Subject: Soccer robots for the middle-size league

We are a university robot soccer team and need new field players: self-contained robots that find the ball, dribble it and kick it. We build four a year in a small workshop. Parts and bought units should stay under 3,500 euros a robot, not counting the laptop and camera, which we own.

League rules: at most 500 x 500 mm in plan and 800 mm high, and no more than a third of the ball's diameter inside the robot's outline. The ball is 220 mm across and weighs 430 g.

A robot should reach 1.1 m/s within a second, turn on the spot, and keep driving over carpet seams up to 4 mm high. It must see the ball all round, out to 5 m. A kick should carry the ball at least 4 m, and we want 50 kicks and 30 minutes of play before anyone has to service the robot. One person lifts it, so please aim for 20 kg.

It must carry our 15-inch laptop (334 x 248 x 37 mm, 2.8 kg, own battery, IEEE 1394 and USB) and our IEEE 1394 colour camera (case 42 x 50 x 27 mm, 1/4-inch sensor, 4 mm lens, 1/4-20 tripod thread, 12 V). Laptop and batteries must come out without tools between games.

Play is rough. Shots hit the base with up to 1,000 N, front or back, and robots run into each other at full speed. There must be a stop button that anyone can slap, with up to 150 N. The robot must then halt within 0.6 m, and releasing the button must not start it again.

We play indoors, on carpet that sheds fibres.

## Design

**What the match asks of the machine**

The mass count gives about 19.6 kg, so I size everything for 192 N of weight. Reaching 1.26 m/s in one second takes 19.6 x 1.26 = 25 N at the floor, plus the carpet's drag. The other load cases are a 1,000 N shot on the base, a 150 N slap on the stop button, and a push on the head. The last is limited by the robot tipping. Backward it goes over at 192 N x 151 mm to the rear support / 595 mm = 49 N, so the head is designed for 50 N. Sideways it takes about 61 N. One post then takes up to 41 N, and 41 x 143 / 32 = 183 N/mm² is below its yield of 240.

**Two driven wheels instead of three**

Three omni wheels would let the robot slide sideways, but they need a third motor, gearhead, bridge and wheel. The price and the mass both speak against that. Two wheels on a central axis, 384 mm apart, turn the robot on the spot. The price is that it must turn before it can go sideways.

Two ball castors, 116 mm ahead of the axle and 152 mm behind it, keep it upright. Four rigid supports would lift the drive wheels off at a seam, so the rear castor is sprung with 7 mm of travel. A 4 mm seam under the front castor asks 4 x 152 / 116 = 5.2 mm of it. The spring gives 49 N at rest. A full start loads that support with 48 N x 119 / 152 + 192 N x 1 / 152 = 39 N, taking the estimated centre of mass as 119 mm high and 1 mm behind the axle. By that estimate the robot doesn't squat, and the camera stays level.

**Getting the torque to the floor**

Each wheel has a 24 V, 35 W brushed gearmotor giving 0.93 N m at 240 rpm. Putting the wheel straight on the gearhead fails: its bearing is rated for 78 N, and a wheel carries up to 96 N. A toothed belt, 32 to 48 teeth, moves that load to a separate 12 mm steel axle in two sealed 6001 bearings, 42 mm apart. The wheel's middle lies 25 mm outside the outer one, so the axle sees 96 x 25 = 2.4 N m, or 14 N/mm².

The belt brings the wheel to 1.4 N m rated, 1.8 N m peak and 160 rpm. On a 150 mm tyre that is 1.26 m/s, and 2 x 1.8 / 0.075 = 48 N against the 25 N needed. The belt is set to 30 N a strand. The peak pull of 1.24 / 0.0255 = 49 N leaves the slack side taut, and the gearhead's bearing carries about 60 N.

**A base that four robots a year can pay for**

A cast or moulded base needs a pattern or mould that so few robots can't repay. A welded frame would pull the bearing seats out of line. So the base is two laser-cut 4 mm aluminium plates, 120 mm apart, screwed to sawn posts, flat bars, roller pins and milled bearing blocks. Blocks and posts share one length, so the plates set the alignment.

An 8 mm flat bar at the rear guards the air regulator. A 1,000 N shot at ball height bends it with 1,000 x 95 x 25 / 120 = 20 N m, which is 46 N/mm².

**Holding the ball without hiding it**

Two 34 mm acetal rollers stand at the front horns with 253 mm between them. They run dry, so no oil collects fibres. Between them the ball stops against the noses of the kicker's two hangers, 71 mm behind the rollers' fronts. A third of the ball is 73 mm.

**The kick**

A solenoid would need a high-voltage store beside the laptop. With air the drive is a stock cylinder: 25 x 50 mm gives 491 mm² x 0.6 N/mm² = 295 N at 6 bar. A plate straight on the rod would put the ball's side loads into the rod's seal. The rod instead drives a hanging lever through 45 degrees, and two bushes take the side load. The plate sits 78 mm from the hinge and the rod's pin 65 mm, so the plate moves 1.2 times as fast as the pin. Rubber buffers catch the lever at the end.

A 0.2 litre bottle at 200 bar holds about 39 litres of usable free air. One kick and return take 45 cm³ at 7 bar absolute, or 0.32 litre, which gives 120 kicks before losses in the hoses.

**Seeing all round with one camera**

This camera sees about 48 degrees, so eight would be needed for a full circle, and a turning head adds a motor and a delay. I point the one camera up at a turned and polished aluminium mirror, 50 mm across, with its tip 555 mm above the floor. Its curve shows the floor out to 6 m, and its outermost ring looks back at the dribbled ball. Three 2 mm posts, standing edge-on to the camera, carry the mirror. They are screwed to the same pillar as the camera, so a knock moves both together.

**Where the laptop lies**

Standing on edge, the laptop would reach 409 mm and hide the floor past its ends out to 167 x 555 / 146 = 635 mm from the robot's middle. Flat, its top is at 198 mm. Its tray stands on four rubber mounts. A bridge over it carries the electronics box and the mast, with 24 mm between laptop and bridge. With the straps open, the laptop's front tilts up and it slides out forward.

**Power, stop and cables**

Two 12.8 V, 7 Ah lithium iron phosphate batteries, fit for use in series, sit low on either side of the cylinder. Their charger gives 29.2 V and must be one made for this kind, not for lead. Both motors at rated current and the electronics draw about 5 A, or 2.5 Ah in half an hour. The stop button drops the relays, puts each motor on a brake resistor and empties the cylinder. Only a separate start button and a new command bring the drive back.

Leads run down the bridge's rear legs and through grommets in the deck. The box's cable holes are slit to the rim, so leads lift out with their plugs on. The two laptop cables loop outside the base.

**How the pieces are made**

- The large plates, legs and head posts are laser-cut; battery trays, panel and box are also bent.
- Axles, hubs, wheels, rollers and mirror are turned.
- Bearing blocks, motor and cylinder brackets and the kicker's hangers are milled.
- The tyre is the one moulded piece, pressed in a simple two-part mould.
- Motors, belts, bearings, castors, air parts and switches are bought.

**Assembly and service**

Drives, castors and battery trays go on the bottom plate first. The deck comes down with bottle and lever already hanging from it, and the fork is pinned through the ball recess. Tray, bridge, mast and head follow, then the leads and the box lid. Batteries lift over a low lip and leave at the rear. For a new belt, a key reaches the outer bearing blocks' screws through holes in the laptop tray.

**Check against the brief**

Some changes called for below are not yet in the model: its stop button doesn't yet face upward, its castors lack larger balls, sunk screws and wipers, and its laptop cables lack angled plugs or a guard.

- Plan and height: met; 426 x 442 x 606 mm of 500 x 500 x 800, about 470 mm wide over the cable loops.
- Ball inside the outline: met with the ball resting on the noses, 71 of 73 mm; a soft ball pressed in hard could use up the rest, and the noses must then be lengthened.
- Mass: not yet shown. The pieces come to about 19.6 kg against 20, which leaves 0.4 for leads, hoses and the boards' parts. To be confirmed on the scales with these in place; if it is over, the plates must be lightened. Batteries and laptop alone are 4.8 kg. The batteries may weigh at most 1.0 kg each. Lead ones of the same size and capacity cost less, but at 2.4 kg each they would bring the robot to 19.6 + 2 x 1.4 = 22.4 kg.
- Speed and turning: met, 1.26 m/s against 1.1. One second to speed: met by calculation, to be tested on carpet.
- Seams of 4 mm: the wheels stay loaded; climbing at speed is to be tested. From a standstill at a square edge the front ball asks 1.21 x 56 = 68 N and the rear one 1.21 x 49 = 59 N of the 48 there are, and the screw heads beside the front one clear the floor by 4.8 mm. Larger balls and sunk screws must be worked out. A hollow under both wheels deeper than 3 mm unloads them.
- Sight to 5 m: 6 m by the mirror's geometry, to be tested. The posts hide three thin strips.
- Kick of 4 m: to be tested. The plate meets the ball below its centre, so it may hop.
- 50 kicks and 30 minutes: air for 120 kicks and 2.5 of 7 Ah are enough by calculation. Half an hour without service isn't shown: fibres can clog the ball castors, which need wipers and a run on your carpet.
- Shots of 1,000 N: met at the rear guard, 46 of 240 N/mm², and the roller pins, 20 N m / 170 mm³ = 117 of 190; a ball straight into the recess is to be tested.
- Full-speed collisions: to be tested. The tray may sway about 10 mm, and its nearest neighbour leaves 11. The laptop's cables stand 20 mm outside the base and can be caught; they need angled plugs or a guard.
- Stop: no restart on release, met. The distance is estimated at 0.45 m, to be tested. The slap of 150 N: missed. The panel and mast hold it, with at most 75 x 168 / 88 = 143 of 170 N/mm², in the mast's feet, but a steady push of 192 x 151 / 394 = 74 N there can tip the robot. Before any release, the button must be moved to face upward, above the area between wheels and castors, where a slap presses the robot onto the floor. Its mounting has to be worked out for 150 N and kept out of the mirror's view, and a slap on the whole robot is then to be tested.
- Laptop and camera fit, with 336 x 250 mm in the tray and 42.2 mm in the cradle, and laptop and batteries come out without tools: met.
- Price: not costed; the parts have to be priced against 3,500 euros. Two drives, brushed motors, stock plate and bar, and almost no moulds serve it.

design.py (build123d, millimetres) builds the pieces and their assembly, and ends with product, the parts list, where each made piece names the folder of its shop programs. Its other words: bodies: what moves as one, the first standing still; joins: how the copies of a body hold; joints: a tree, each at 0 in the pose drawn; holds_by: the pair that keeps a setting, or hand, or load; stops: copies that meet at the end of a range; loops: pins that close a linkage; couples: gears, screws, belts and cables; rolls: how it runs on the floor; springs: their two ends; cables: drawn only; order: each copy with the way it comes from, and how far; show: about six seconds of the product at work; along: threaded on before the wire is fixed; bends: pressed aside as the other moves; in_place: wound, tied or threaded where it sits; yearly: how many are made in a year; spec: the ratings, loads, sizes and flows of such a product; turn: leaves its place by turning; drives: what moves each axis; tools: tool points with their payload. Part 1 of 4:

FILE: design.py
"""RoboCup middle-size soccer robot: two central drive wheels, air kicker, laptop and mirror camera."""
import math
from functools import cache

from build123d import *


# The wheel axis runs along x over the origin; the ball recess faces -y, so the robot's left is +x.
SIDES = (1, -1)  # left, right

# ---- Screw sizes: ISO 261 coarse threads, ISO 273 medium holes
PITCH = {3: 0.5, 4: 0.7, 5: 0.8, 6: 1.0}
CLEAR = {3: 3.4, 4: 4.5, 5: 5.5, 6: 6.6}
SINK = {3: 6.8, 4: 9.0}  # for ISO 10642 heads
TAP_DEEP = 10  # M4 in the end of a post, block or leg
LEAD_IN = 0.4  # chamfer at the mouth of a reamed hole
EDGE_BREAK = 0.3  # chamfer on the cut edges of the three large plates, and on the mirror's rim and boss
WASHER, HEAVY_WASHER, END_WASHER, WAVE_WASHER = (4.3, 9, 0.8), (4.3, 12, 1.6), (5.3, 15, 2), (6.4, 12, 0.5)  # bore, outside, thickness
G18, G18_PITCH = 9.73, 0.907  # ISO 228 G1/8
TRIPOD, TRIPOD_PITCH, TRIPOD_DEEP, TRIPOD_SCREW_L = 6.35, 1.27, 7, 31.75  # 1/4-20 UNC, under the camera

# ---- Base
PLATE_T = 4
BOTTOM_Z = 11
POST_H = 120
FLOOR_Z = BOTTOM_Z + PLATE_T
DECK_Z = FLOOR_Z + POST_H
DECK_TOP = DECK_Z + PLATE_T
BASE_X = 213
FLANK_Y = 118  # the straight side ends here
CORNER_ANGLE = 30
HORN_Y, HORN_R = -238, 8  # the point where a horn's edges would meet, and its rounding
RECESS_Y, RECESS_R = -158, 25
REAR_Y = 203
SLOPE = math.tan(math.radians(CORNER_ANGLE))
HORN_X = BASE_X + (HORN_Y + FLANK_Y) * SLOPE
RECESS_X = HORN_X - (RECESS_Y - HORN_Y) * SLOPE
REAR_X = BASE_X - (REAR_Y - FLANK_Y) * SLOPE
NOTCH_X, NOTCH_Y = 172, 54
CORNER_WINDOW = (182, 94, 28, 26)  # x, y, width, length
DECK_WINDOW = (80, 40, 64, 110)  # over each battery
INSET = 7  # from the plates' edge to the screws along it
POST = 12
RECESS_POSTS = [(s * 76, RECESS_Y + INSET) for s in SIDES]
POSTS = RECESS_POSTS + [(s * x, y) for s in SIDES for x, y in ((BASE_X - INSET, -112), (BASE_X - INSET, 112), (116, REAR_Y - INSET))]
POST_SPARES, POST_SPARE_TAP = 72, 7.5  # two spare fixings in one face of a post, so far apart; those in the recess are plugged by screws
CORNER_W, CORNER_T, CORNER_PITCH = 40, 8, 24
CORNER_ALONG = {-1: 76, 1: 50}  # front and rear plates, along the cut corner
CORNERS = [Pos(s * BASE_X, e * FLANK_Y) * Rot(0, 0, e * (90 + s * CORNER_ANGLE)) * Pos(CORNER_ALONG[e], s * e * INSET) for e in (-1, 1) for s in SIDES]
HORN_PLATES = [Pos(s * RECESS_X, RECESS_Y) * Rot(0, 0, s * CORNER_ANGLE - 90) * Pos(29, s * 2 * INSET) for s in SIDES]  # behind the rollers
REAR_GUARD = Pos(0, REAR_Y - INSET)  # takes the ball and other robots off the regulator
UPRIGHTS = [*CORNERS, *HORN_PLATES, REAR_GUARD]
PIN_D, PIN_L, PILOT_HOLE = 3, 24, 3.3  # ISO 8752; one in each rear corner plate pilots the deck

# ---- Guide rollers
ROLLER_D, ROLLER_L, ROLLER_BORE = 34, 110, 12.2
ROLLER_PIN_D = 12
ROLLER_WASHER_T = 2.5
ROLLER_CLIP = (9, 18.5, 1.1)  # DIN 6799: groove, outside, thickness
ROLLER_CLIP_Z = ROLLER_WASHER_T + ROLLER_L + 1  # room for the acetal to grow
ROLLERS = [(s * HORN_X, HORN_Y + HORN_R / math.sin(math.radians(CORNER_ANGLE))) for s in SIDES]

# ---- Wheels and axles; x is measured outward from the middle
TYRE_D, WHEEL_D, WHEEL_W, TYRE_R = 150, 134, 36, 4
AXLE_Z = TYRE_D / 2
WHEEL_X = 174
WHEEL_TURN = -9  # a window and the keys, from +y toward +z
WHEEL_WEB, WHEEL_ROOM = 18, 120  # the back is bored out
WHEEL_DISH, WHEEL_DISH_DEEP = 40, 2
WINDOWS, WINDOW_IN, WINDOW_OUT, WINDOW_HALF, WINDOW_R = 5, 27, 54, 21, 4.5
HUB_PCD, HUB_SCREWS, HUB_TAP = 36, 4, 9.5
HUB_FLANGE, HUB_FLANGE_T, HUB_BOSS, HUB_SPIGOT, HUB_NOSE = 48, 8, 22, 20, 2
HUB_NOTCH = 5  # the nose, which bears on the bearing's inner ring, is open over the keyway
AXLE_D, AXLE_HEAD, AXLE_HEAD_T, AXLE_TAP = 12, 16, 4, 13
BEARING_D, BEARING_W, BEARING_LAND = 28, 8, 17.1  # 6001-2RS
BEARING_SEAT = BEARING_D - 0.02  # N7
BLOCK_W, BLOCK_T, BLOCK_SHOULDER, BLOCK_PITCH = 44, 12, 24, 28
BLOCK_HOLE, BLOCK_HOLE_AT = 18, 32  # lightening holes
INNER_X, OUTER_X = 121, 171  # the blocks' far faces
BLOCK_PLAY_HOLE = 5  # the inner block settles where the clamped axle puts it, and is tightened last
SPACER_D, SPACER_BORE = 16, 12.1
HUB_L = WHEEL_X + WHEEL_W - WHEEL_DISH_DEEP - OUTER_X
HUB_FACE = WHEEL_X + WHEEL_W - WHEEL_WEB - OUTER_X
AXLE_L = OUTER_X + HUB_L - 0.5 - INNER_X  # short of the hub's end, so that the end screw clamps the stack
KEY, KEY_L, KEY_DEEP, KEY_HUB = 4, 16, 2.5, 1.8  # DIN 6885 A
KEYS_X = (144, 190)

# ---- Belt stage, T5, 32 to 48 teeth
# The belt is set to 30 N a strand, by pulling the bracket forward with 60 N while its screws are tightened. The peak pull
# of 49 N leaves the slack strand taut, and the gearhead's bearing carries 59 N of the 78 N that it is rated for.
BELT_PITCH, BELT_W, BELT_TEETH, BELT_C = 5, 10, 70, 73.9
PULLEY_L, PULLEY_HUB_L, PULLEY_FLANGE_T, PULLEY_SCREW = 21, 6, 1.5, 4
WHEEL_PULLEY = dict(teeth=48, flange=0, hub=50, bore=AXLE_D)  # without flanges, so that the belt slides on
MOTOR_PULLEY = dict(teeth=32, flange=54, hub=38, bore=8)
SPACER_L = (OUTER_X - INNER_X - 2 * BEARING_W - PULLEY_L) / 2
PULLEY_X = INNER_X + BEARING_W + SPACER_L
BELT_X = PULLEY_X + (PULLEY_HUB_L + PULLEY_L) / 2
MOTOR_PULLEY_X = PULLEY_X + PULLEY_HUB_L + PULLEY_L

# ---- Gearmotors: 24 V, 35 W, 24:1, 240 rpm, 0.93 N m
MOTOR_D, GEARHEAD_L, CAN_L, ENCODER_L = 42, 39, 67, 13
MOTOR_BOSS, MOTOR_PCD, MOTOR_TAP, MOTOR_SHAFT_L = 22, 35, 6, 30
MOTOR_RPM, MOTOR_NM, MOTOR_PEAK_NM = 240, 0.93, 1.24  # the peak is the controller's limit of 2.7 A
BRACKET_W, BRACKET_T, BRACKET_PITCH, BRACKET_RECESS = 48, 8, 36, 3  # the gearhead is sunk into it, close to the belt
BELT_SLACK, BELT_TAKE_UP = 7, 2  # the bracket slides so far toward the axle, and away from it
BRACKET_X = PULLEY_X + PULLEY_HUB_L - 1 - BRACKET_T
MOTOR_X, MOTOR_Z = BRACKET_X + BRACKET_RECESS, 45
MOTOR_Y = -math.sqrt(BELT_C**2 - (AXLE_Z - MOTOR_Z) ** 2)
BELT_RATIO = WHEEL_PULLEY["teeth"] / MOTOR_PULLEY["teeth"]
R1, R2 = (p["teeth"] * BELT_PITCH / (2 * math.pi) for p in (WHEEL_PULLEY, MOTOR_PULLEY))
BELT_LEAN = math.asin((R1 - R2) / BELT_C)
BELT_RUN = BELT_C * math.cos(BELT_LEAN)
BELT_TURN = math.degrees(math.atan2(MOTOR_Z - AXLE_Z, MOTOR_Y))
BELT_PHASE = (math.pi / 2 - BELT_LEAN - math.radians(WHEEL_TURN - BELT_TURN)) * R1 % BELT_PITCH
MOTOR_TURN = BELT_TURN + math.degrees(math.pi / 2 - BELT_LEAN - (BELT_PHASE - BELT_RUN) / R2)

# ---- Floor supports: 22 mm ball castors
BALL_D, CUP_D, CUP_H, CASTOR_Z, CASTOR_RIM_T = 22, 36, 19.7, 9.8, 2.8
CASTOR_FLANGE, CASTOR_PCD, CASTOR_RIM = 62, 50, 45
FRONT_CASTOR_Y, REAR_CASTOR_Y = -116, 152
SHIM_T = 1.2
PLUNGER_NECK, PLUNGER_D, PLUNGER_TOP = 44, 51.7, 56
PLUNGER_UP = 7  # the wheels stay loaded over a step of 5 under the front castor, or in a hollow of 3
GUIDE_BORE, GUIDE_D, GUIDE_FLANGE, GUIDE_FLANGE_T, GUIDE_ROOF, GUIDE_PCD, GUIDE_VENT = 52, 58, 76, 6, 3, 67, 10
SPRING_D, SPRING_WIRE, SPRING_COILS, SPRING_FREE, SPRING_POCKET = 28, 2, 6, 62, 23  # 49 N at rest, more than a full start asks; 60 N pushed in
SPRING_L = SPRING_POCKET + PLUNGER_UP

# ---- Batteries: 12.8 V 7 Ah lithium iron phosphate, 151 x 65 x 94 with 6.3 mm tabs
BATTERY = (65, 151, 94)
BATTERY_X, BATTERY_Y = 75, 46
TAB_X, TAB_Y = 22, 62
SHEET_T, SHEET_R = 1.5, 1.5  # all thin bent aluminium
PAN_X, PAN_Y, PAN_H = BATTERY[0] / 2 + 2, BATTERY[1] / 2 + 2, 13
PAN_SIDE, PAN_END, PAN_EAR = 110, 50, 14
PAN_LIP = 8  # the battery is lifted over it, and comes out at the rear
PAN_HOLES = [(-PAN_X - 6, e * (PAN_Y - SHEET_T - SHEET_R - PAN_EAR / 2)) for e in SIDES]
PANS = [Pos(s * BATTERY_X, BATTERY_Y, FLOOR_Z) * Rot(0, 0, 90 - 90 * s) for s in SIDES]
BATTERY_STRAP_W, WEB_T = 25, 1.2  # the strap runs lengthwise between the tabs, and closes on the rear face
TAB_Z, RECEPTACLE = 3.6, (9, 20, 5)  # the tabs' height over the case; an insulated receptacle covers each
FUSE_X, FUSE_Y = 153, 140  # a fuse in each pole's lead, under the deck
LINK_FUSE_Z, FUSE_TAP = 82, 6  # a third, on the bottle's collar, halves the series link, so that it can't span one battery
FUSE_HOLES, FUSE_TABS, FUSE_EAR_T, FUSE_H = [(0, 24), (0, -24)], 16, 2, 19

# ---- Kicker: ISO 6432 cylinder 25 x 50, cushioned at both ends, with an ISO 8140 fork, on a hanging lever
HINGE_Y, HINGE_Z = -122, 122
STROKE, FORK_DROP = 50, 60
SWING = 2 * math.degrees(math.atan(STROKE / 2 / FORK_DROP))
KICK_Z, FORK_Y = HINGE_Z - FORK_DROP, HINGE_Y + STROKE / 2
FORK_REACH, FORK_ON_ROD, CYLINDER_PIVOT = 40, 34, 126
NOSE_Y = FORK_Y + FORK_REACH + FORK_ON_ROD
PIVOT_Y = NOSE_Y + CYLINDER_PIVOT
CYLINDER_CAP, CYLINDER_PORTS = 30, (-8.5, -105.5)
FORK_PIN, FORK_SLOT, FORK_BUSH_L = 10, 10.3, 10
LEVER_PLATE, LEVER_T, LEVER_BORE, LEVER_TAP = 10, 9.8, 12, 7.5  # faced to pass in the fork
STOP_ARM, STOP_PIN_D, STOP_PIN_L = 36, 8, 50
STOP_AT = (STOP_ARM * math.sin(math.radians(SWING)), -STOP_ARM * math.cos(math.radians(SWING)))
FORK_AT = (STROKE / 2, -FORK_DROP)
TOE_U, TOE_V = -28, -73
KICK_W, KICK_H, KICK_T, KICK_PITCH, KICK_CHAMFER = 60, 30, 6, 15, 1.5
LEVER = [(-11, 11, 10), (7, 11, 8), (44, -28, 8), (22, -42, 6), (48, -64, 10), (-14, TOE_V - KICK_H / 2, 10), (TOE_U, TOE_V - KICK_H / 2), (TOE_U, TOE_V + KICK_H / 2), (-11, -40, 10)]
HANGER_X, HANGER_T, HANGER_W = 13, 12, 12
BUSH_BORE, BUSH_D, BUSH_L, BUSH_FLANGE = 8, 10, 10, 15
BUFFER_D, BUFFER_H, BUFFER_SQUEEZE = 15, 15, 2  # squeezed so far when the piston reaches its cap
BUFFER_U = BUFFER_SQUEEZE - STOP_PIN_D / 2 - BUFFER_H
HANGER_TOP = DECK_Z - HINGE_Z
BALL_DEPTH = 70  # the hangers' noses stop the ball so far behind the rollers' fronts; the league allows a third of it, 73
HANGER_FRONT, HANGER_NOSE = BUFFER_U - HANGER_W, ROLLERS[0][1] - ROLLER_D / 2 + BALL_DEPTH - HINGE_Y
HANGER = [(HANGER_FRONT, HANGER_TOP), (HANGER_NOSE, 0, 10), (HANGER_NOSE, -21, 8), (HANGER_FRONT, -28, 6), (HANGER_FRONT, -STOP_ARM - 9, 3), (BUFFER_U, -STOP_ARM - 9),
          (BUFFER_U, -13, 6), (18, -13, 6), (18, HANGER_TOP)]
HANGER_SCREWS = (-24, 12)
CLEVIS_W, CLEVIS_R, CLEVIS_SLOT, CLEVIS_PIN, CLEVIS_SLOT_DEEP = 32, 10, 16.2, 8, 15
CLEVIS_H = KICK_Z - FLOOR_Z
CLEVIS = [(-45, 0), (CLEVIS_R, 0), (CLEVIS_R, CLEVIS_H + CLEVIS_R, 9), (-CLEVIS_R, CLEVIS_H + CLEVIS_R, 9), (-CLEVIS_R, 8, 8), (-45, 8)]
CLEVIS_SCREWS = [(u, s * 9) for u in (-37, 0) for s in SIDES]

# ---- Air supply
BOTTLE_D, BOTTLE_L, BOTTLE_Y = 51, 200, 130  # y of the neck's end
NECK_D, NECK_L = 26, 10
BOTTLE_Z = DECK_Z - BOTTLE_D / 2
BAND_T, BAND_R, BAND_W, BAND_X, BAND_HOLE_X = 1, 1.5, 20, 44, 36
LINER_T, LINER_SQUEEZE = 3, 1  # foam, squeezed by a third when the band's ears seat on the deck
BAND_SADDLE, BAND_H = BOTTLE_D / 2 + LINER_T - LINER_SQUEEZE, BOTTLE_D / 2
BANDS_Y = (-30, 85)
COLLAR_W, COLLAR_R, COLLAR_BORE, COLLAR_PITCH = 56, 5, NECK_D + 0.3, 36  # between the bottle's shoulder and the regulator, it stops the bottle both ways
COLLAR_DROP = BOTTLE_Z - LINK_FUSE_Z + 8
REGULATOR, REGULATOR_L = 30, 56
COCK_ALONG, FILL_ALONG, GAUGE_ALONG, OUTLET_ALONG = 12, 28, 42, 46  # from the neck: all else lies behind the shut-off cock
COCK_D, COCK_FOOT, COCK_WING, COCK_H = 10, 6, (24, 6, 10), 42
BLEED_L, BLEED_BORE = 12, 6
AIR_SLOT = 28  # the cock's handle and the gauge look up through the deck
VALVE_AT = Pos(148, 108, FLOOR_Z) * Rot(0, 0, 90)
VALVE_L, VALVE_W, VALVE_T = 80, 27, 18
VALVE_PILOT, COIL, COIL_NUT, COIL_GLAND = 12, 26, 8, (0, 24.5, VALVE_T + 5)
VALVE_OUTLETS, VALVE_EXHAUSTS, VALVE_HOLES = (-9.5, 9.5), (-16, 16), [(-8, -9), (8, -9)]
ELBOW_H, ELBOW_REACH = 14, 21
COUPLER_X, COUPLER_Y, COUPLER_H = -98, -153, 10  # set forward, clear of the tray, which sways 10 on its mounts in a crash at full speed
COUPLER_ANGLE, COUPLER_ANGLE_L, COUPLER_HOLE = (20, 20, 2), 30, 10.2
COUPLER_SCREWS = [(s * 10.5, 14) for s in SIDES]

# ---- Laptop and its tray
LAPTOP_W, LAPTOP_D, LAPTOP_H = 334, 248, 37
LAPTOP_TUB, LAPTOP_BASE, PORT_H = 15, 27, 20
LAPTOP_LIP = (LAPTOP_TUB - 4, LAPTOP_TUB, 2)  # the keyboard's shell nests in the underside
LAPTOP_SEAM, LAPTOP_LAMPS = 8, [-131 + 8 * k for k in range(5)]  # the lid's border; lamp windows in the front
KEYS_W, KEYS_H, KEYS = 100, 5, 7  # a strip of keys hangs into the underside's front
LAPTOP_TILT = 3.9  # its front is raised so far, and it slides out under the bridge
MOUNT_D, MOUNT_H, MOUNT_X = 20, 20, 137
TRAY_T, BAR = 2, 12
TRAY_Z = DECK_TOP + MOUNT_H
BAR_Z = TRAY_Z + TRAY_T
RAIL_X, BAR_Y = LAPTOP_W / 2 + 1 + BAR / 2, LAPTOP_D / 2 + 1 + BAR / 2
BAR_L, RAIL_L = 2 * RAIL_X - BAR, 2 * BAR_Y + BAR
BAR_SCREWS, RAIL_SCREWS, BAR_TAP = (-50, 50), (-120, 0, 120), 7.2
MOUNTS = [(s * MOUNT_X, e * BAR_Y) for e in (-1, 1) for s in SIDES]
TRAY_WINDOW = (104, 0, 92, 190)
HAT_W, HAT_CROWN, HAT_D, HAT_CHAMFER = 56, 21, 15, 6  # the tray's corners are hat sections over the front mounts
HAT_UP, HAT_DOWN, HAT_PITCH = 10, 18, 46  # from its screws, on the middle of the bar
HAT_SPARES, HAT_SPARE_D, HAT_BUFFER = [(s * 17.5, v) for s in SIDES for v in (6, -12)], 3, (0, -10)
STRAP_X, STRAP_W, BUCKLE_Y = 80, 30, -14
FIREWIRE_Y, USB_Y = -98, 20

# ---- Bridge
BRIDGE_X, BRIDGE_FRONT, BRIDGE_REAR, BRIDGE_TOP = 163, -70, 116, 226
BRIDGE_Z = BRIDGE_TOP - PLATE_T
BRIDGE_WINDOWS = [(95, 18, 66, 52), (95, 78, 66, 44)]
LEG_T, LEG_W, LEG_REACH, LEG_TAB, LEG_TAB_T = 8, 12, 49, 15, 8
LEG_H = BRIDGE_TOP - DECK_TOP
REAR_LEG_X = 45
LEGS = [Pos(s * BRIDGE_X, BRIDGE_FRONT + LEG_T / 2, DECK_TOP) * Rot(0, 0, 90 - 90 * s) for s in SIDES] + [Pos(s * REAR_LEG_X, BRIDGE_REAR, DECK_TOP) * Rot(0, 0, 90) for s in SIDES]
LEG_FOOT, LEG_HEAD = LEG_REACH - LEG_W / 2, -LEG_TAB / 2
TIE_Y, TIE_Z, TIE_W = BRIDGE_REAR + LEG_FOOT, 172, 3.6  # a cable tie on each rear leg
GROMMET_HOLE, GROMMET_BORE = 20, 15
DECK_GROMMETS = [(s * x, y) for x, y in ((40, -66), (72, 158)) for s in SIDES]

# ---- Mast and switch panel
MAST_Y, MAST_T, MAST_TOP = -20, 5, 440  # y of the legs' back
MAST_X, MAST_W, MAST_NECK, MAST_KNEE_R = 164, 20, 50, 70
MAST_SHOULDER = 410  # the legs slope at 45 degrees from here
MAST_KNEE = MAST_SHOULDER - (MAST_X - MAST_NECK)
MAST_MITRE = MAST_W * math.tan(math.radians(22.5))
FOOT_ANGLE, FOOT_L = (30, 30, 5), 30
FOOT_X = MAST_X - FOOT_L / 2
FOOT_UPRIGHT = [(s * 8, h) for s in SIDES for h in (11, 24)]
FOOT_SOLE = [(s * 8, 18) for s in SIDES]
MAST_SCREWS = [(40, 425), (90, 356)]
PANEL_T, PANEL_R, PANEL_LOW, SHELF_X, SHELF_Y = 3, 3, 340, 49, 74
PANEL_X = SHELF_X + MAST_SHOULDER - PANEL_LOW - 8
STOP_Z, SWITCH_X, SWITCH_Z, LAMP_X, LAMP_Z = 394, 42, 363, 8, 349
PANEL_SPARE = (-LAMP_X, LAMP_Z + 7, 3)  # over the left lamp
PANEL_HOLES = [(0, STOP_Z, 22.3), PANEL_SPARE, *[(s * SWITCH_X, SWITCH_Z, 12.2) for s in SIDES], *[(s * LAMP_X, LAMP_Z, 3.1) for s in SIDES], *[(s * x, z, CLEAR[4]) for s in SIDES for x, z in MAST_SCREWS]]
STOP_TRAVEL, TOGGLE_TILT, TOGGLE_PIVOT = 5, 13, 7.8

# ---- Camera head
HEAD_Y = 25
HEAD = [Pos(0, HEAD_Y, 0) * Rot(0, 0, 120 * k) for k in range(3)]
BLADE_T, BLADE_OUT, BLADE_IN, BLADE_LOW, BLADE_ARM = 2, 98, 87, 447, 10
BLADE_TOE, TOE_SCREW_AT, TOE_TAP = 7.5, 11.5, 7
BLADE_FINGER, BLADE_TAB, BLADE_TAB_AT, BLADE_TOP, BLADE_SPARE = 55, 8, 92, 606, 68
DISC_D, DISC_T, DISC_Z = 200, 2, 594
HEAD_STANDOFF, HEAD_STANDOFF_AT = 15, 30
TRIANGLE_Z = DISC_Z - HEAD_STANDOFF - SHEET_T
PAD_D, PAD_T, PAD_SQUEEZE, PAD_AT = 10, 3, 0.6, 68  # a rubber pad presses each post against the disc
TRIANGLE_SIDE, TRIANGLE_L, TRIANGLE_H, TRIANGLE_HOLE = 48, 136, 15, (35, 10, 4)
LUG_SIZE, LUG_WALL, LUG_L, LUG_AT, LUG_SOLE, LUG_PLAY = 18, 2, 16, 36, 11, 0.5
LUG_RIB = [(0, 0), (LUG_SIZE, 0), (LUG_SIZE, 8), (6, LUG_SIZE), (0, LUG_SIZE)]  # at its inner end: up, and away from the post
NOTCH_R = 3  # in the corners of lug and pillar
LUG_EYE = BLADE_LOW + BLADE_ARM / 2 - MAST_TOP
LUGS = [h * Pos(LUG_AT, -BLADE_T / 2, MAST_TOP) * Rot(0, 0, 180) for h in HEAD]
MIRROR_D, MIRROR_TIP, MIRROR_RIM_T, LENS_GAP = 50, 555, 2, 62  # the tip stands so far over the lens
# The mirror's curve: the distance on the floor that each radius shows. The 4 mm lens gives the floor 27 pixels a metre
# out to 6 m; a band then rises to the horizon; the skirt shows the ring in which the ball is dribbled
MIRROR_FLOOR = [(0.5, 210), (1, 415), (2, 825), (3, 1220), (5, 2000), (8, 3100), (12, 4450), (17, 6000)]
MIRROR_HORIZON, MIRROR_SKIRT = [(20, math.inf)], [(20.4, 390), (MIRROR_D / 2, 510)]
MIRROR_STEM, MIRROR_SPIGOT, MIRROR_SPIGOT_H, MIRROR_TAP = 40, 10, 1.2, 12  # spigot and thread
MIRROR_H = TRIANGLE_Z - MIRROR_TIP
PILLAR_D, PILLAR_H, PILLAR_FOOT = 34, 19, 6.5  # above its foot it is notched for the three posts
PILLAR_PCD, PILLAR_PIN_TURN = 16, -40  # two pins through it clock the cradle to the shelf
PILLAR_SCREW_PCD, PILLAR_SCREW_TURN, PILLAR_TAP = 26, -25, 6  # three screws from under the shelf
CRADLE_TURN = -30
CRADLE_W, CRADLE_D, CRADLE_H, CRADLE_FLOOR, CRADLE_GAP = 64, 50, 31, 4, 18
CAMERA_W, CAMERA_PORT = 42, 18
CRADLE_AT = Pos(0, HEAD_Y, MAST_TOP + PILLAR_H) * Rot(0, 0, CRADLE_TURN)
GUARD_T, GUARD_X, GUARD_Z, GUARD_TAP = 2, 26.5, 23, 8

# ---- Electronics box
BOX_X, BOX_L, BOX_Y, BOX_H = 52, 136, 30, 66
BOX_FRONT, BOX_REAR = BOX_Y - BOX_L / 2, BOX_Y + BOX_L / 2
SINK_W, SINK_H, SINK_D, SINK_Z, SINK_BASE = 106, 51, 16, 247, 4
FINS, FIN_T, SINK_SPOT, SINK_SPACER = 10, 2, 8, (3.2, 6, 10)
CHIP_X, CHIP_Z = (-24, 0, 24), 260  # the eyes lie 18.9 over the board, so leads that end 22 from them come 1.5 through
CHIP_PAD, CHIP_TAB_T, CHIP_BUSH_T = (22, 19, 0.3), 1.5, 1.2  # pads and bushes keep the frame off the battery's minus
CHIP_Y = BOX_FRONT + SHEET_T + CHIP_PAD[2]
BOX_SIDE_HOLES = [(19, 265), (61, 265)]  # y, z in the right wall
BOARD_T, BOARD_X, BOARD_HOLE = 1.6, 48, 3.2
LOW_STANDOFF, HIGH_STANDOFF = 12, 25
POWER_Z = BRIDGE_TOP + SHEET_T + LOW_STANDOFF
CONTROL_Z = POWER_Z + BOARD_T + HIGH_STANDOFF
# The lid carries no part of the circuit. It slides into a groove in the heat sink, and two screws hold its flange on the rear wall
LID_Z, LID_TONGUE, LID_FLANGE, LID_ARCH = BRIDGE_TOP + BOX_H, 2, 16, 25
LID_SCREW_X, LID_SCREW_H, CLINCH_HOLE = 40, 57.5, 4.2
GROOVE_W, GROOVE_DEEP, GROOVE_PLAY = 3, LID_TONGUE + 0.5, 0.3
POWER_Y, CONTROL_Y = (BOX_FRONT + SHEET_T + 1, 93), (-22, 54)
STACK = [(s * 42, y) for y in (-14, 48) for s in SIDES]
BOX_SCREWS = STACK + [(s * 42, 87) for s in SIDES]
BOX_GROMMET_HOLE, BOX_GROMMET_BORE, BOX_GROMMET_X, BOX_GROMMET_H = 18, 14, 22, 48
SIDE_GROMMETS_Y, SIDE_GROMMET_H = (32, 68), 54  # in the left wall
CABLE_SLIT = 6  # from each grommet's hole to the rim: the leads are laid in and lifted out with their plugs on
POWER_SOCKETS = dict(battery=(0, 87), panel=(14, 87), charger=(-22, 86), left=(30, 86), right=(-30, 86), valve=(10, 70), stop=(-2.5, 68), start=(42, 62), camera=(-14, 70), ribbon=(0, 60))
CONTROL_SOCKETS = dict(left=(28, 48), right=(-28, 48), ribbon=(0, 47), usb=(38, 14), lamps=(22, -16))
LEAD = 1.25  # half the pitch of two leads
STOP_PITCH = 3  # Molex Micro-Fit 3.0, three ways: the stop button's leads take the outer two
LAMP_PAIRS = 6 * LEAD  # both lamps share one five-way plug, a pair of leads at each end
INJECTOR_AT = (-24, 30)
START_X, START_H, START_HOLE, START_TRAVEL = 40, 38, 12.2, 1.5  # in the rear wall, pressed from behind the robot
CHARGE_X, CHARGE_H, CHARGE_HOLE = -START_X, START_H, 8.2  # in the rear wall

LOW = (Align.CENTER, Align.CENTER, Align.MIN)
HIGH = (Align.CENTER, Align.CENTER, Align.MAX)
UP, DOWN, LEFT, RIGHT, FRONT, REAR = (0, 0, 1), (0, 0, -1), (1, 0, 0), (-1, 0, 0), (0, -1, 0), (0, 1, 0)


# ---------------------------------------------------------------- places and features
def at(x, y, z, way=UP, across=None):
    """A place whose z axis points the given way."""
    return Location(Plane((x, y, z), x_dir=across, z_dir=way))


def spot(place, x=0, y=0, z=0):
    return tuple((place * Pos(x, y, z)).position)


def ring(d, count, start=0):
    return [(d / 2 * math.cos(a), d / 2 * math.sin(a)) for a in (math.radians(start + 360 * k / count) for k in range(count))]


def axial(side, x, turn=WHEEL_TURN, y=0, z=AXLE_Z, way=1):
    """On a drive's axis, looking outward (way = 1) or inward."""
    return at(side * x, y, z, (side * way, 0, 0), (0, math.cos(math.radians(turn)), math.sin(math.radians(turn))))


def rounded(points):
    """A polygon; a corner with a third number is rounded to that radius."""
    with BuildSketch() as shape:
        Polygon(*[p[:2] for p in points], align=None)
        for x, y, radius in (p for p in points if len(p) == 3):
            fillet(shape.vertices().sort_by_distance((x, y, 0))[0], radius)
    return shape.sketch


def both_halves(half):
    return half + [(-p[0], *p[1:]) for p in reversed(half)]


def windows(rows, radius=5):
    for x, y, width, length in rows:
        with Locations((x, y), (-x, y)):
            RectangleRounded(width, length, radius, mode=Mode.SUBTRACT)


def holes(places, d):
    with Locations(*places):
        Circle(d / 2, mode=Mode.SUBTRACT)


def drilled(places, d, deep):
    with Locations(*places):
        Cylinder(d / 2, deep, align=HIGH, mode=Mode.SUBTRACT)


def tapped(places, d, deep=TAP_DEEP):
    """Blind threads, drilled three pitches deeper."""
    drilled(places, d, deep)
    drilled(places, d - PITCH[d], deep + 3 * PITCH[d])


def countersunk(places, d, deep):
    with Locations(*places):
        CounterSinkHole(CLEAR[d] / 2, SINK[d] / 2, deep, 90)


def turned(points):
    """Revolves an outline of (radius, z) about z."""
    with BuildSketch(Plane.XZ) as section:
        add(rounded(points))
    revolve(section.sketch, Axis.Z)


def hexagon(flats, z, height, mode=Mode.ADD):
    with BuildSketch(Plane.XY.offset(z)) as section:
        RegularPolygon(flats / 2, 6, major_radius=False)
    extrude(section.sketch, height, mode=mode)


def block(size, centre, mode=Mode.ADD):
    with Locations(centre):
        Box(*size, mode=mode)


def flange(turn, reach, length, height, t=SHEET_T, r=SHEET_R):
    """A wall bent up from a floor on z = 0; its outside lies at reach from the z axis, toward the angle turn."""
    with BuildSketch(Plane.XZ.rotated((0, 0, turn))) as section:
        with Locations((reach - t - r, t + r)):
            Circle(t + r)
            Circle(r, mode=Mode.SUBTRACT)
            Rectangle(t + r, t + r, align=(Align.MIN, Align.MAX), mode=Mode.INTERSECT)
        with Locations((reach, t + r)):
            Rectangle(t, height - t - r, align=(Align.MAX, Align.MIN))
    extrude(section.sketch, length / 2, both=True)


def notch(corner, reach):
    """What a mill clears from a corner toward +x and +y."""
    x, y = corner
    return rounded([(x, y, NOTCH_R), (reach, y), (reach, reach), (x, reach)])


def angle_bar(size, length):
    """Along x, its heel on the axis, one leg toward +y and one toward +z."""
    sole, upright, wall = size
    with BuildSketch(Plane.YZ) as section:
        Polygon((0, 0), (sole, 0), (sole, wall), (wall, wall), (wall, upright), (0, upright), align=None)
    extrude(section.sketch, length / 2, both=True)


OUTER_SCREWS = [(s * (OUTER_X - BLOCK_T / 2), e * BLOCK_PITCH / 2) for s in SIDES for e in SIDES]
FRAME_SCREWS = [
    *POSTS, *ROLLERS,
    *[spot(c, e * CORNER_PITCH / 2)[:2] for c in UPRIGHTS for e in SIDES],
    *OUTER_SCREWS]
PILOTS = [spot(c)[:2] for c in CORNERS[2:]]
BLOCK_SCREWS = [(s * (INNER_X + BLOCK_T / 2), e * BLOCK_PITCH / 2) for s in SIDES for e in SIDES]
POLE_FUSES = [at(s * FUSE_X, FUSE_Y, DECK_Z, DOWN, RIGHT) for s in (-1, 1)]  # plus, minus
LINK_FUSE = at(0, BOTTLE_Y, LINK_FUSE_Z, REAR, UP)
FUSE_SCREWS = [spot(fuse, *h)[:2] for fuse in POLE_FUSES for h in FUSE_HOLES]
MOTOR_SLOTS = [(s * (BRACKET_X + BRACKET_T / 2), MOTOR_Y + e * BRACKET_PITCH / 2) for s in SIDES for e in SIDES]
CASTOR_SCREWS = [(x, FRONT_CASTOR_Y + y) for x, y in ring(CASTOR_PCD, 3, 90)]
GUIDE_SCREWS = [(x, REAR_CASTOR_Y + y) for x, y in ring(GUIDE_PCD, 3, 90)]
PIVOT_SCREWS = [(x, PIVOT_Y + u) for u, x in CLEVIS_SCREWS]
PAN_SCREWS = [spot(p, *h)[:2] for p in PANS for h in PAN_HOLES]
VALVE_SCREWS = [spot(VALVE_AT, *h)[:2] for h in VALVE_HOLES]
KICKER_SCREWS = [(s * (HANGER_X + HANGER_T / 2), HINGE_Y + u) for s in SIDES for u in HANGER_SCREWS]
COLLAR_SCREWS = [(s * COLLAR_PITCH / 2, BOTTLE_Y - NECK_L / 2) for s in SIDES]
DECK_SCREWS = FRAME_SCREWS + KICKER_SCREWS + COLLAR_SCREWS
BAND_SCREWS = [(s * BAND_HOLE_X, y) for y in BANDS_Y for s in SIDES]
COUPLER_FIXINGS = [(COUPLER_X + x, COUPLER_Y + y) for x, y in COUPLER_SCREWS]
LEG_FEET = [spot(leg, LEG_FOOT)[:2] for leg in LEGS]
LEG_HEADS = [spot(leg, LEG_HEAD)[:2] for leg in LEGS]
TRAY_SCREWS = [(x, e * BAR_Y) for e in SIDES for x in BAR_SCREWS] + [(s * RAIL_X, y) for s in SIDES for y in RAIL_SCREWS]
FOOT_SCREWS = [(s * FOOT_X + x, MAST_Y + y) for s in SIDES for x, y in FOOT_SOLE]
LUG_SCREWS = [spot(lug, 0, LUG_SOLE)[:2] for lug in LUGS]
HEAD_STANDOFFS = ring(2 * HEAD_STANDOFF_AT, 3, 60)
PILLAR_PINS = ring(PILLAR_PCD, 3, PILLAR_PIN_TURN)[:2]
PILLAR_SCREWS = ring(PILLAR_SCREW_PCD, 3, PILLAR_SCREW_TURN)
CRADLE_PINS = [spot(Rot(0, 0, -CRADLE_TURN), *p)[:2] for p in PILLAR_PINS]


# ---------------------------------------------------------------- base
def base_outline():
    with BuildSketch() as plan:
        add(rounded(both_halves([
            (RECESS_X, RECESS_Y, RECESS_R), (HORN_X, HORN_Y, HORN_R), (BASE_X, -FLANK_Y, 4), (BASE_X, -NOTCH_Y, 2), (NOTCH_X, -NOTCH_Y, 2),
            (NOTCH_X, NOTCH_Y, 2), (BASE_X, NOTCH_Y, 2), (BASE_X, FLANK_Y, 4), (REAR_X, REAR_Y, 10)])))
        x, y, width, length = CORNER_WINDOW
        windows([(x, e * y, width, length) for e in SIDES], 3)
        holes(BLOCK_SCREWS, BLOCK_PLAY_HOLE)
    return plan.sketch


def bottom_outline():
    with BuildSketch() as plan:
        add(base_outline())
        holes([(0, FRONT_CASTOR_Y)], CUP_D + 1)
        holes([(0, REAR_CASTOR_Y)], CASTOR_RIM + 1)
        holes(CASTOR_SCREWS, CLEAR[4])
        with Locations(*[(x, y + (BELT_SLACK - BELT_TAKE_UP) / 2) for x, y in MOTOR_SLOTS]):
            SlotCenterToCenter(BELT_SLACK + BELT_TAKE_UP, CLEAR[4], rotation=90, mode=Mode.SUBTRACT)
        with Locations(*[spot(p, 0, e * (PAN_Y + 1.5))[:2] for p in PANS for e in SIDES]):  # for the battery straps
            SlotOverall(BATTERY_STRAP_W + 6, 4, mode=Mode.SUBTRACT)
    return plan.sketch


def make_bottom_plate():
    with BuildPart() as plate:
        extrude(bottom_outline(), PLATE_T)
        countersunk([at(x, y, 0, DOWN) for x, y in FRAME_SCREWS + GUIDE_SCREWS + PIVOT_SCREWS], 4, PLATE_T)
        drilled([at(x, y, PLATE_T) for x, y in PAN_SCREWS], 4, PLATE_T)  # tapped
        drilled([at(x, y, PLATE_T) for x, y in VALVE_SCREWS], 3, PLATE_T)  # tapped
    return plate.part


def deck_outline():
    with BuildSketch() as plan:
        add(base_outline())
        windows([DECK_WINDOW], 8)
        holes(MOUNTS, CLEAR[6])
        holes(DECK_GROMMETS, GROMMET_HOLE)
        with Locations((0, BOTTLE_Y + (COCK_ALONG + GAUGE_ALONG) / 2)):
            SlotCenterToCenter(GAUGE_ALONG - COCK_ALONG, AIR_SLOT, rotation=90, mode=Mode.SUBTRACT)
    return plan.sketch


def make_deck():
    with BuildPart() as plate:
        extrude(deck_outline(), PLATE_T)
        countersunk([at(x, y, PLATE_T) for x, y in DECK_SCREWS], 4, PLATE_T)
        drilled([at(x, y, PLATE_T) for x, y in PILOTS], PILOT_HOLE, PLATE_T)
        countersunk([at(x, y, 0, DOWN) for x, y in LEG_FEET], 4, PLATE_T)
        drilled([at(x, y, PLATE_T) for x, y in BAND_SCREWS], 4, PLATE_T)  # tapped
        drilled([at(x, y, PLATE_T) for x, y in COUPLER_FIXINGS + FUSE_SCREWS], 3, PLATE_T)  # tapped
    return plate.part


POST_TAPS = [at(0, 0, POST_H), at(0, 0, 0, DOWN)]
CORNER_TAPS = [Pos(e * CORNER_PITCH / 2, 0) * end for e in SIDES for end in POST_TAPS]
POST_SPARE_TAPS = [at(0, -POST / 2, (POST_H + e * POST_SPARES) / 2, FRONT) for e in SIDES]
PILOT_DEEP = PIN_L - PLATE_T + 1  # the pin stops on the drill's cone


def make_post():
    with BuildPart() as post:
        Box(POST, POST, POST_H, align=LOW)
        tapped(POST_TAPS, 4)
        tapped(POST_SPARE_TAPS, 3, POST_SPARE_TAP)
    return post.part


def make_corner_plate():
    with BuildPart() as plate:
        Box(CORNER_W, CORNER_T, POST_H, align=LOW)
        tapped(CORNER_TAPS, 4)
        drilled(POST_TAPS[:1], PIN_D, PILOT_DEEP)
    return plate.part


def make_roller():
    r, bore = ROLLER_D / 2, ROLLER_BORE / 2
    with BuildPart() as roller:
        turned([(bore + 0.5, 0), (r, 0, 3), (r, ROLLER_L, 3), (bore + 0.5, ROLLER_L), (bore, ROLLER_L - 0.5), (bore, 0.5)])
    return roller.part


def make_roller_pin():
    with BuildPart() as pin:
        Cylinder(ROLLER_PIN_D / 2, POST_H, align=LOW)
        chamfer(pin.edges().filter_by(GeomType.CIRCLE), 0.5)
        with BuildSketch(Plane.XY.offset(ROLLER_CLIP_Z)):  # groove for the clip
            Circle(ROLLER_PIN_D)
            Circle(ROLLER_CLIP[0] / 2, mode=Mode.SUBTRACT)
        extrude(amount=ROLLER_CLIP[2] + 0.1, mode=Mode.SUBTRACT)
        tapped(POST_TAPS, 4)
    return pin.part


# ---------------------------------------------------------------- drives
BLOCK_TAPS = [at(e * POST_H / 2, s * BLOCK_PITCH / 2, BLOCK_T / 2, (e, 0, 0)) for e in SIDES for s in SIDES]


def make_bearing_block():
    with BuildPart() as housing:
        with BuildSketch():
            Rectangle(POST_H, BLOCK_W)
            holes([(0, 0)], BLOCK_SHOULDER)
            holes(ring(2 * BLOCK_HOLE_AT, 2), BLOCK_HOLE)
        extrude(amount=BLOCK_T)
        with Locations((0, 0, BLOCK_T)):  # seat for a 6001 bearing
            CounterSinkHole(BEARING_SEAT / 2, BEARING_D / 2 + 0.5, BEARING_W, 90)
        tapped(BLOCK_TAPS, 4)
    return housing.part


def make_axle():
    r = AXLE_D / 2
    with BuildPart() as axle:  # j6: the end screw clamps the inner rings, and they slide off for a change of belt
        turned([(0, -AXLE_HEAD_T), (AXLE_HEAD / 2 - 0.5, -AXLE_HEAD_T), (AXLE_HEAD / 2, 0.5 - AXLE_HEAD_T), (AXLE_HEAD / 2, 0), (r, 0), (r, AXLE_L - 0.5), (r - 0.5, AXLE_L), (0, AXLE_L)])
        with BuildSketch(Plane.YZ.offset(r - KEY_DEEP)):
            with Locations(*[(0, x - INNER_X) for x in KEYS_X]):
                SlotOverall(KEY_L, KEY, rotation=90)
        extrude(amount=KEY, mode=Mode.SUBTRACT)
        tapped([at(0, 0, AXLE_L)], 5, AXLE_TAP)
    return axle.part


def make_axle_spacer():
    with BuildPart() as spacer:
        Cylinder(SPACER_D / 2, SPACER_L, align=LOW)
        Hole(SPACER_BORE / 2)
        chamfer(spacer.edges().filter_by(GeomType.CIRCLE), 0.3)
    return spacer.part


HUB_HOLES = ring(HUB_PCD, HUB_SCREWS, 45)


def make_hub():
    bore, back, spigot = AXLE_D / 2, HUB_FACE - HUB_FLANGE_T, HUB_SPIGOT / 2 - 0.02
    with BuildPart() as hub:
        turned([(bore + 0.5, 0), (SPACER_D / 2, 0), (SPACER_D / 2, HUB_NOSE), (HUB_BOSS / 2, HUB_NOSE), (HUB_BOSS / 2, back), (HUB_FLANGE / 2, back), (HUB_FLANGE / 2, HUB_FACE),
                (spigot, HUB_FACE), (spigot, HUB_L - 0.5), (spigot - 0.5, HUB_L), (bore, HUB_L), (bore, 0.5)])
        with BuildSketch():
            Rectangle(bore + KEY_HUB, KEY, align=(Align.MIN, Align.CENTER))
        extrude(amount=HUB_L, mode=Mode.SUBTRACT)
        with BuildSketch():
            Rectangle(HUB_BOSS / 2, HUB_NOTCH, align=(Align.MIN, Align.CENTER))
        extrude(amount=HUB_NOSE, mode=Mode.SUBTRACT)
        drilled([at(x, y, HUB_FACE) for x, y in HUB_HOLES], CLEAR[5], HUB_FLANGE_T)
    return hub.part


def wheel_window():
    half = math.tan(math.radians(WINDOW_HALF))
    with BuildSketch() as window:
        Polygon((WINDOW_IN, -WINDOW_IN * half), (WHEEL_D / 2, -WHEEL_D / 2 * half), (WHEEL_D / 2, WHEEL_D / 2 * half), (WINDOW_IN, WINDOW_IN * half), align=None)
        Circle(WINDOW_OUT, mode=Mode.INTERSECT)
        fillet(window.vertices(), WINDOW_R)
    return window.sketch


WHEEL_TAPS = [at(x, y, WHEEL_W - WHEEL_WEB, DOWN) for x, y in HUB_HOLES]


def make_wheel():
    r, back, dish, bore = WHEEL_D / 2, WHEEL_W - WHEEL_WEB, WHEEL_W - WHEEL_DISH_DEEP, HUB_SPIGOT / 2
    with BuildPart() as wheel:
        turned([(WHEEL_ROOM / 2, 0), (r - 0.5, 0), (r, 0.5), (r, WHEEL_W - 0.5), (r - 0.5, WHEEL_W), (WHEEL_DISH / 2 + WHEEL_DISH_DEEP, WHEEL_W), (WHEEL_DISH / 2, dish),
                (bore, dish), (bore, back + 0.5), (bore + 0.5, back), (WHEEL_ROOM / 2, back, 1)])
        with BuildSketch():
            with PolarLocations(0, WINDOWS):
                add(wheel_window())
        extrude(amount=WHEEL_W, mode=Mode.SUBTRACT)
        tapped(WHEEL_TAPS, 5, HUB_TAP)
    return wheel.part


def make_tyre():
    with BuildPart() as tyre:
        turned([(WHEEL_D / 2, 0), (TYRE_D / 2, 0, TYRE_R), (TYRE_D / 2, WHEEL_W, TYRE_R), (WHEEL_D / 2, WHEEL_W)])
    return tyre.part


MOTOR_HOLES = ring(MOTOR_PCD, 4, 45)
BRACKET_ROOM = MOTOR_D + 0.5
BRACKET_TAPS = [at(e * BRACKET_PITCH / 2, FLOOR_Z - MOTOR_Z, BRACKET_T / 2, FRONT) for e in SIDES]


def bracket_outline():
    return rounded(both_halves([(BRACKET_W / 2, FLOOR_Z - MOTOR_Z), (BRACKET_W / 2, BRACKET_W / 2, 16)]))


def make_motor_bracket():
    with BuildPart() as bracket:
        extrude(bracket_outline(), BRACKET_T)
        Hole(MOTOR_BOSS / 2 + 0.05)  # centres the gearhead's boss
        drilled([at(0, 0, 0, DOWN)], BRACKET_ROOM, BRACKET_RECESS)
        countersunk([at(x, y, BRACKET_T) for x, y in MOTOR_HOLES], 4, BRACKET_T)
        tapped(BRACKET_TAPS, 4)
    return bracket.part


# ---------------------------------------------------------------- floor supports and battery trays
def make_castor_shim():
    with BuildPart() as shim:
        with BuildSketch():
            Circle(CASTOR_FLANGE / 2)
            holes([(0, 0)], CUP_D + 1)
            holes(ring(CASTOR_PCD, 3), CLEAR[4])
        extrude(amount=SHIM_T)
    return shim.part


PLUNGER_H, PLUNGER_STEP = PLUNGER_TOP - CASTOR_Z, FLOOR_Z - CASTOR_Z
PLUNGER_CUP, PLUNGER_CUP_DEEP, PLUNGER_VENT = CUP_D - 0.06, 20, 12  # the castor's cup is pressed in
PLUNGER_TAP = at(0, PLUNGER_D / 2, PLUNGER_CUP_DEEP / 2, REAR)  # a set screw keeps it there when the acetal has crept
GUIDE_DEEP = PLUNGER_TOP + PLUNGER_UP - FLOOR_Z


def make_plunger():
    r, cup, pocket, seat = PLUNGER_D / 2, PLUNGER_CUP / 2, SPRING_D / 2 + 0.5, PLUNGER_H - SPRING_POCKET
    with BuildPart() as plunger:
        turned([(cup + 0.5, 0), (PLUNGER_NECK / 2, 0), (PLUNGER_NECK / 2, PLUNGER_STEP), (r, PLUNGER_STEP), (r, PLUNGER_H - 1), (r - 1, PLUNGER_H), (pocket, PLUNGER_H), (pocket, seat),
                (PLUNGER_VENT / 2, seat), (PLUNGER_VENT / 2, PLUNGER_CUP_DEEP), (cup, PLUNGER_CUP_DEEP), (cup, 0.5)])
        drilled([PLUNGER_TAP], 3, r - cup + 1)  # tapped
    return plunger.part


def make_plunger_guide():
    bore, top = GUIDE_BORE / 2, GUIDE_DEEP + GUIDE_ROOF
    with BuildPart() as guide:
        turned([(bore + 0.5, 0), (GUIDE_FLANGE / 2, 0), (GUIDE_FLANGE / 2, GUIDE_FLANGE_T), (GUIDE_D / 2, GUIDE_FLANGE_T), (GUIDE_D / 2, top - 1), (GUIDE_D / 2 - 1, top),
                (GUIDE_VENT / 2, top), (GUIDE_VENT / 2, GUIDE_DEEP), (bore, GUIDE_DEEP), (bore, 0.5)])
        drilled([at(x, y, 0, DOWN) for x, y in ring(GUIDE_PCD, 3)], 4, GUIDE_FLANGE_T)  # tapped
    return guide.part


def make_plunger_spring():
    with BuildPart() as spring:
        Cylinder(SPRING_D / 2, SPRING_L, align=LOW)
        Hole(SPRING_D / 2 - SPRING_WIRE)
    return spring.part


PAN_WALLS = [(0, PAN_X, PAN_SIDE, PAN_H), (180, PAN_X, PAN_SIDE, PAN_H), (90, PAN_Y, PAN_END, PAN_LIP), (270, PAN_Y, PAN_END, PAN_LIP)]


def battery_tray_floor():
    with BuildSketch() as plan:
        Rectangle(2 * (PAN_X - SHEET_T - SHEET_R), 2 * (PAN_Y - SHEET_T - SHEET_R))
        with Locations(*[(x + PAN_EAR / 2, y) for x, y in PAN_HOLES]):
            SlotCenterToCenter(PAN_EAR, PAN_EAR)
        holes(PAN_HOLES, CLEAR[4])
    return plan.sketch

def make_battery_tray():
    with BuildPart() as tray:
        extrude(battery_tray_floor(), SHEET_T)
        for wall in PAN_WALLS:
            flange(*wall)
    return tray.part


# ---------------------------------------------------------------- kicker
LEVER_TAPS = [at(TOE_U, TOE_V + e * KICK_PITCH / 2, LEVER_T / 2, RIGHT) for e in SIDES]
KICK_HOLES = [at(0, e * KICK_PITCH / 2, KICK_T) for e in SIDES]
HANGER_TAPS = [at(u, HANGER_TOP, HANGER_T / 2, REAR) for u in HANGER_SCREWS]
BUFFER_TAP = at(BUFFER_U, -STOP_ARM, HANGER_T / 2, LEFT)
CLEVIS_TAPS = [at(u, 0, CLEVIS_W / 2 + x, FRONT) for u, x in CLEVIS_SCREWS]
KICK_PIN_SEAT, KICK_PIN_BODY, KICK_PIN_END = LEVER_BORE + 0.03, HANGER_X - 1.3, HANGER_X + HANGER_T - 1


def make_kick_lever():
    with BuildPart() as lever:
        extrude(rounded(LEVER), LEVER_T)
        with Locations((0, 0, LEVER_T), (*FORK_AT, LEVER_T)):  # reamed for the hinge pin and the fork's bush
            CounterSinkHole(LEVER_BORE / 2, LEVER_BORE / 2 + LEAD_IN, LEVER_T, 90)
        with Locations((*STOP_AT, LEVER_T)):  # drilled for the spring pin
            CounterSinkHole(STOP_PIN_D / 2, STOP_PIN_D / 2 + LEAD_IN, LEVER_T, 90)
        tapped(LEVER_TAPS, 4, LEVER_TAP)
    return lever.part


def kick_plate_outline():
    with BuildSketch() as plan:
        RectangleRounded(KICK_W, KICK_H, 6)
    return plan.sketch


def make_kick_plate():
    with BuildPart() as plate:
        extrude(kick_plate_outline(), KICK_T)
        chamfer(plate.edges().group_by(Axis.Z)[-1], KICK_CHAMFER)
        countersunk(KICK_HOLES, 4, KICK_T)
    return plate.part


def make_kick_pin():
    seat, journal = KICK_PIN_SEAT / 2, BUSH_BORE / 2 - 0.04
    half = [(seat, KICK_PIN_BODY - 0.5), (seat - 0.5, KICK_PIN_BODY), (journal, KICK_PIN_BODY), (journal, KICK_PIN_END - 0.5), (journal - 0.5, KICK_PIN_END), (0, KICK_PIN_END)]
    with BuildPart() as pin:
        turned([(r, -z) for r, z in reversed(half)] + half)
    return pin.part


def make_kick_hanger():
    with BuildPart() as hanger:
        extrude(rounded(HANGER), HANGER_T)
        Hole(BUSH_D / 2)  # H7 for the bush
        chamfer(hanger.edges().filter_by(GeomType.CIRCLE).filter_by(lambda e: e.is_closed), LEAD_IN)
        tapped(HANGER_TAPS, 4)
        drilled([BUFFER_TAP], 4, HANGER_W)  # tapped
    return hanger.part


def make_cylinder_bracket():
    with BuildPart() as bracket:
        extrude(rounded(CLEVIS), CLEVIS_W)
        with Locations((0, CLEVIS_H)):
            Hole(CLEVIS_PIN / 2)
        block((30, 2 * CLEVIS_SLOT_DEEP, CLEVIS_SLOT), (0, CLEVIS_H, CLEVIS_W / 2), Mode.SUBTRACT)  # for the ISO 6432 eye, 16 wide
        tapped(CLEVIS_TAPS, 4)
    return bracket.part


def make_bottle_band():
    r = BAND_SADDLE
    with BuildPart() as band:
        with BuildSketch(Plane.XZ):
            Circle(r + BAND_T)
            Circle(r, mode=Mode.SUBTRACT)
            Rectangle(3 * r, 2 * r, align=(Align.CENTER, Align.MAX), mode=Mode.INTERSECT)
            ear = rounded([(r, 0), (r + BAND_T, 0), (r + BAND_T, BAND_H - BAND_T, BAND_R), (BAND_X, BAND_H - BAND_T), (BAND_X, BAND_H), (r, BAND_H, BAND_R + BAND_T)])
            add(ear)
            mirror(ear, Plane.YZ)
        extrude(amount=BAND_W / 2, both=True)
        drilled([at(s * BAND_HOLE_X, 0, BAND_H) for s in SIDES], CLEAR[4], BAND_T)
    return band.part


COLLAR_TAPS = [at(s * COLLAR_PITCH / 2, BOTTLE_D / 2, NECK_L / 2, REAR) for s in SIDES]
COLLAR_FUSE_TAPS = [at(x, LINK_FUSE_Z - BOTTLE_Z, 0, DOWN) for _, x in FUSE_HOLES]


def collar_outline():
    return rounded(both_halves([(COLLAR_W / 2, -COLLAR_DROP, COLLAR_R), (COLLAR_W / 2, BOTTLE_D / 2)]))


def make_bottle_collar():
    with BuildPart() as collar:
        extrude(collar_outline(), NECK_L)
        with Locations((0, 0, NECK_L)):  # eased toward the bottle's shoulder
            CounterSinkHole(COLLAR_BORE / 2, COLLAR_BORE / 2 + LEAD_IN, NECK_L, 90)
        tapped(COLLAR_TAPS, 4)
        tapped(COLLAR_FUSE_TAPS, 3, FUSE_TAP)
    return collar.part


def upright_holes(rows):
    return [at(x, 0, z, FRONT) for x, z in rows]


def sole_holes(rows):
    return [at(x, y, 0, DOWN) for x, y in rows]


def make_coupler_bracket():
    with BuildPart() as bracket:
        angle_bar(COUPLER_ANGLE, COUPLER_ANGLE_L)
        drilled(upright_holes([(0, COUPLER_H)]), COUPLER_HOLE, COUPLER_ANGLE[2])
        drilled(sole_holes(COUPLER_SCREWS), CLEAR[3], COUPLER_ANGLE[2])
    return bracket.part


# ---------------------------------------------------------------- laptop tray
def make_tray_plate():
    with BuildPart() as plate:
        with BuildSketch():
            RectangleRounded(2 * RAIL_X + BAR, RAIL_L, 1)
            windows([TRAY_WINDOW, (0, *TRAY_WINDOW[1:])], 10)
            holes(MOUNTS, CLEAR[6])
            holes(TRAY_SCREWS, CLEAR[4])
            holes(OUTER_SCREWS, CLEAR[5])  # a key passes here to free the outer blocks for a change of belt
        extrude(amount=TRAY_T)
    return plate.part


BAR_TAPS = sole_holes([(x, 0) for x in BAR_SCREWS])
RAIL_TAPS = sole_holes([(x, 0) for x in RAIL_SCREWS])
BAR_MOUNT_HOLES = [at(s * MOUNT_X, 0, BAR) for s in SIDES]
HAT_SCREWS = [(e * HAT_PITCH / 2, 0) for e in SIDES]
BAR_CORNER_TAPS = [at(s * MOUNT_X + x, -BAR / 2, BAR / 2, FRONT) for s in SIDES for x, _ in HAT_SCREWS]


def make_tray_bar():
    with BuildPart() as bar:
        Box(BAR_L, BAR, BAR, align=LOW)
        tapped(BAR_TAPS + BAR_CORNER_TAPS, 4, BAR_TAP)
        drilled(BAR_MOUNT_HOLES, CLEAR[6], BAR)
    return bar.part


def make_tray_rail():
    with BuildPart() as rail:
        Box(RAIL_L, BAR, BAR, align=LOW)
        tapped(RAIL_TAPS, 4, BAR_TAP)
    return rail.part


def tray_corner_face(gain=0):
    """Seen from the front; in the flat, each brim lies further out by the gain."""
    edge = HAT_W / 2 + gain
    with BuildSketch() as plan:
        Polygon(*both_halves([(edge, -HAT_DOWN), (edge, HAT_UP)]), align=None)
        chamfer(plan.vertices(), HAT_CHAMFER)
        for places, d in ((HAT_SCREWS, CLEAR[4]), (HAT_SPARES, HAT_SPARE_D)):
            holes([(x + math.copysign(gain, x), y) for x, y in places], d)
        holes([HAT_BUFFER], CLEAR[4])
    return plan.sketch


def make_tray_corner():
    t, r, side = SHEET_T, SHEET_R, HAT_CROWN / 2
    with BuildPart() as corner:
        with BuildSketch(Plane.XZ):
            add(rounded(both_halves([(side - t, HAT_D - t, r), (side - t, 0, r + t), (HAT_W / 2, 0), (HAT_W / 2, t), (side, t, r), (side, HAT_D, r + t)])))
        extrude(amount=HAT_DOWN, both=True)
        extrude(tray_corner_face(), HAT_D, mode=Mode.INTERSECT)
    return corner.part


# ---------------------------------------------------------------- bridge and mast
def bridge_outline():
    with BuildSketch() as plan:
        add(rounded(both_halves([(BRIDGE_X, BRIDGE_FRONT, 1), (BRIDGE_X, BRIDGE_REAR, 6)])))
        windows(BRIDGE_WINDOWS)
    return plan.sketch


def make_bridge():
    with BuildPart() as plate:
        extrude(bridge_outline(), PLATE_T)
        drilled([at(x, y, PLATE_T) for x, y in LEG_HEADS], CLEAR[4], PLATE_T)
        drilled([at(x, y, PLATE_T) for x, y in FOOT_SCREWS], 4, PLATE_T)  # tapped
        countersunk([at(x, y, 0, DOWN) for x, y in BOX_SCREWS], 3, PLATE_T)
    return plate.part


LEG_FOOT_TAP = at(LEG_FOOT, 0, LEG_T / 2, FRONT)
LEG_HEAD_TAP = at(LEG_HEAD, LEG_H - PLATE_T, LEG_T / 2, REAR)


def leg_outline():
    seat, under, inside = LEG_H - PLATE_T, LEG_H - PLATE_T - LEG_TAB_T, LEG_REACH - LEG_W
    return rounded([(inside, 0), (LEG_REACH, 0), (LEG_REACH, LEG_H, LEG_REACH - 1), (0.3, LEG_H), (0.3, seat), (-LEG_TAB, seat), (-LEG_TAB, under), (inside, under, inside - 1)])


def make_bridge_leg():
    with BuildPart() as leg:
        extrude(leg_outline(), LEG_T)
        tapped([LEG_FOOT_TAP], 4)
        drilled([LEG_HEAD_TAP], 4, LEG_TAB_T)  # tapped
    return leg.part


MAST_FOOT_HOLES = [(FOOT_X + x, BRIDGE_TOP + h) for x, h in FOOT_UPRIGHT]
MAST_DRILLED = [at(x, z, MAST_T) for x, z in MAST_FOOT_HOLES]
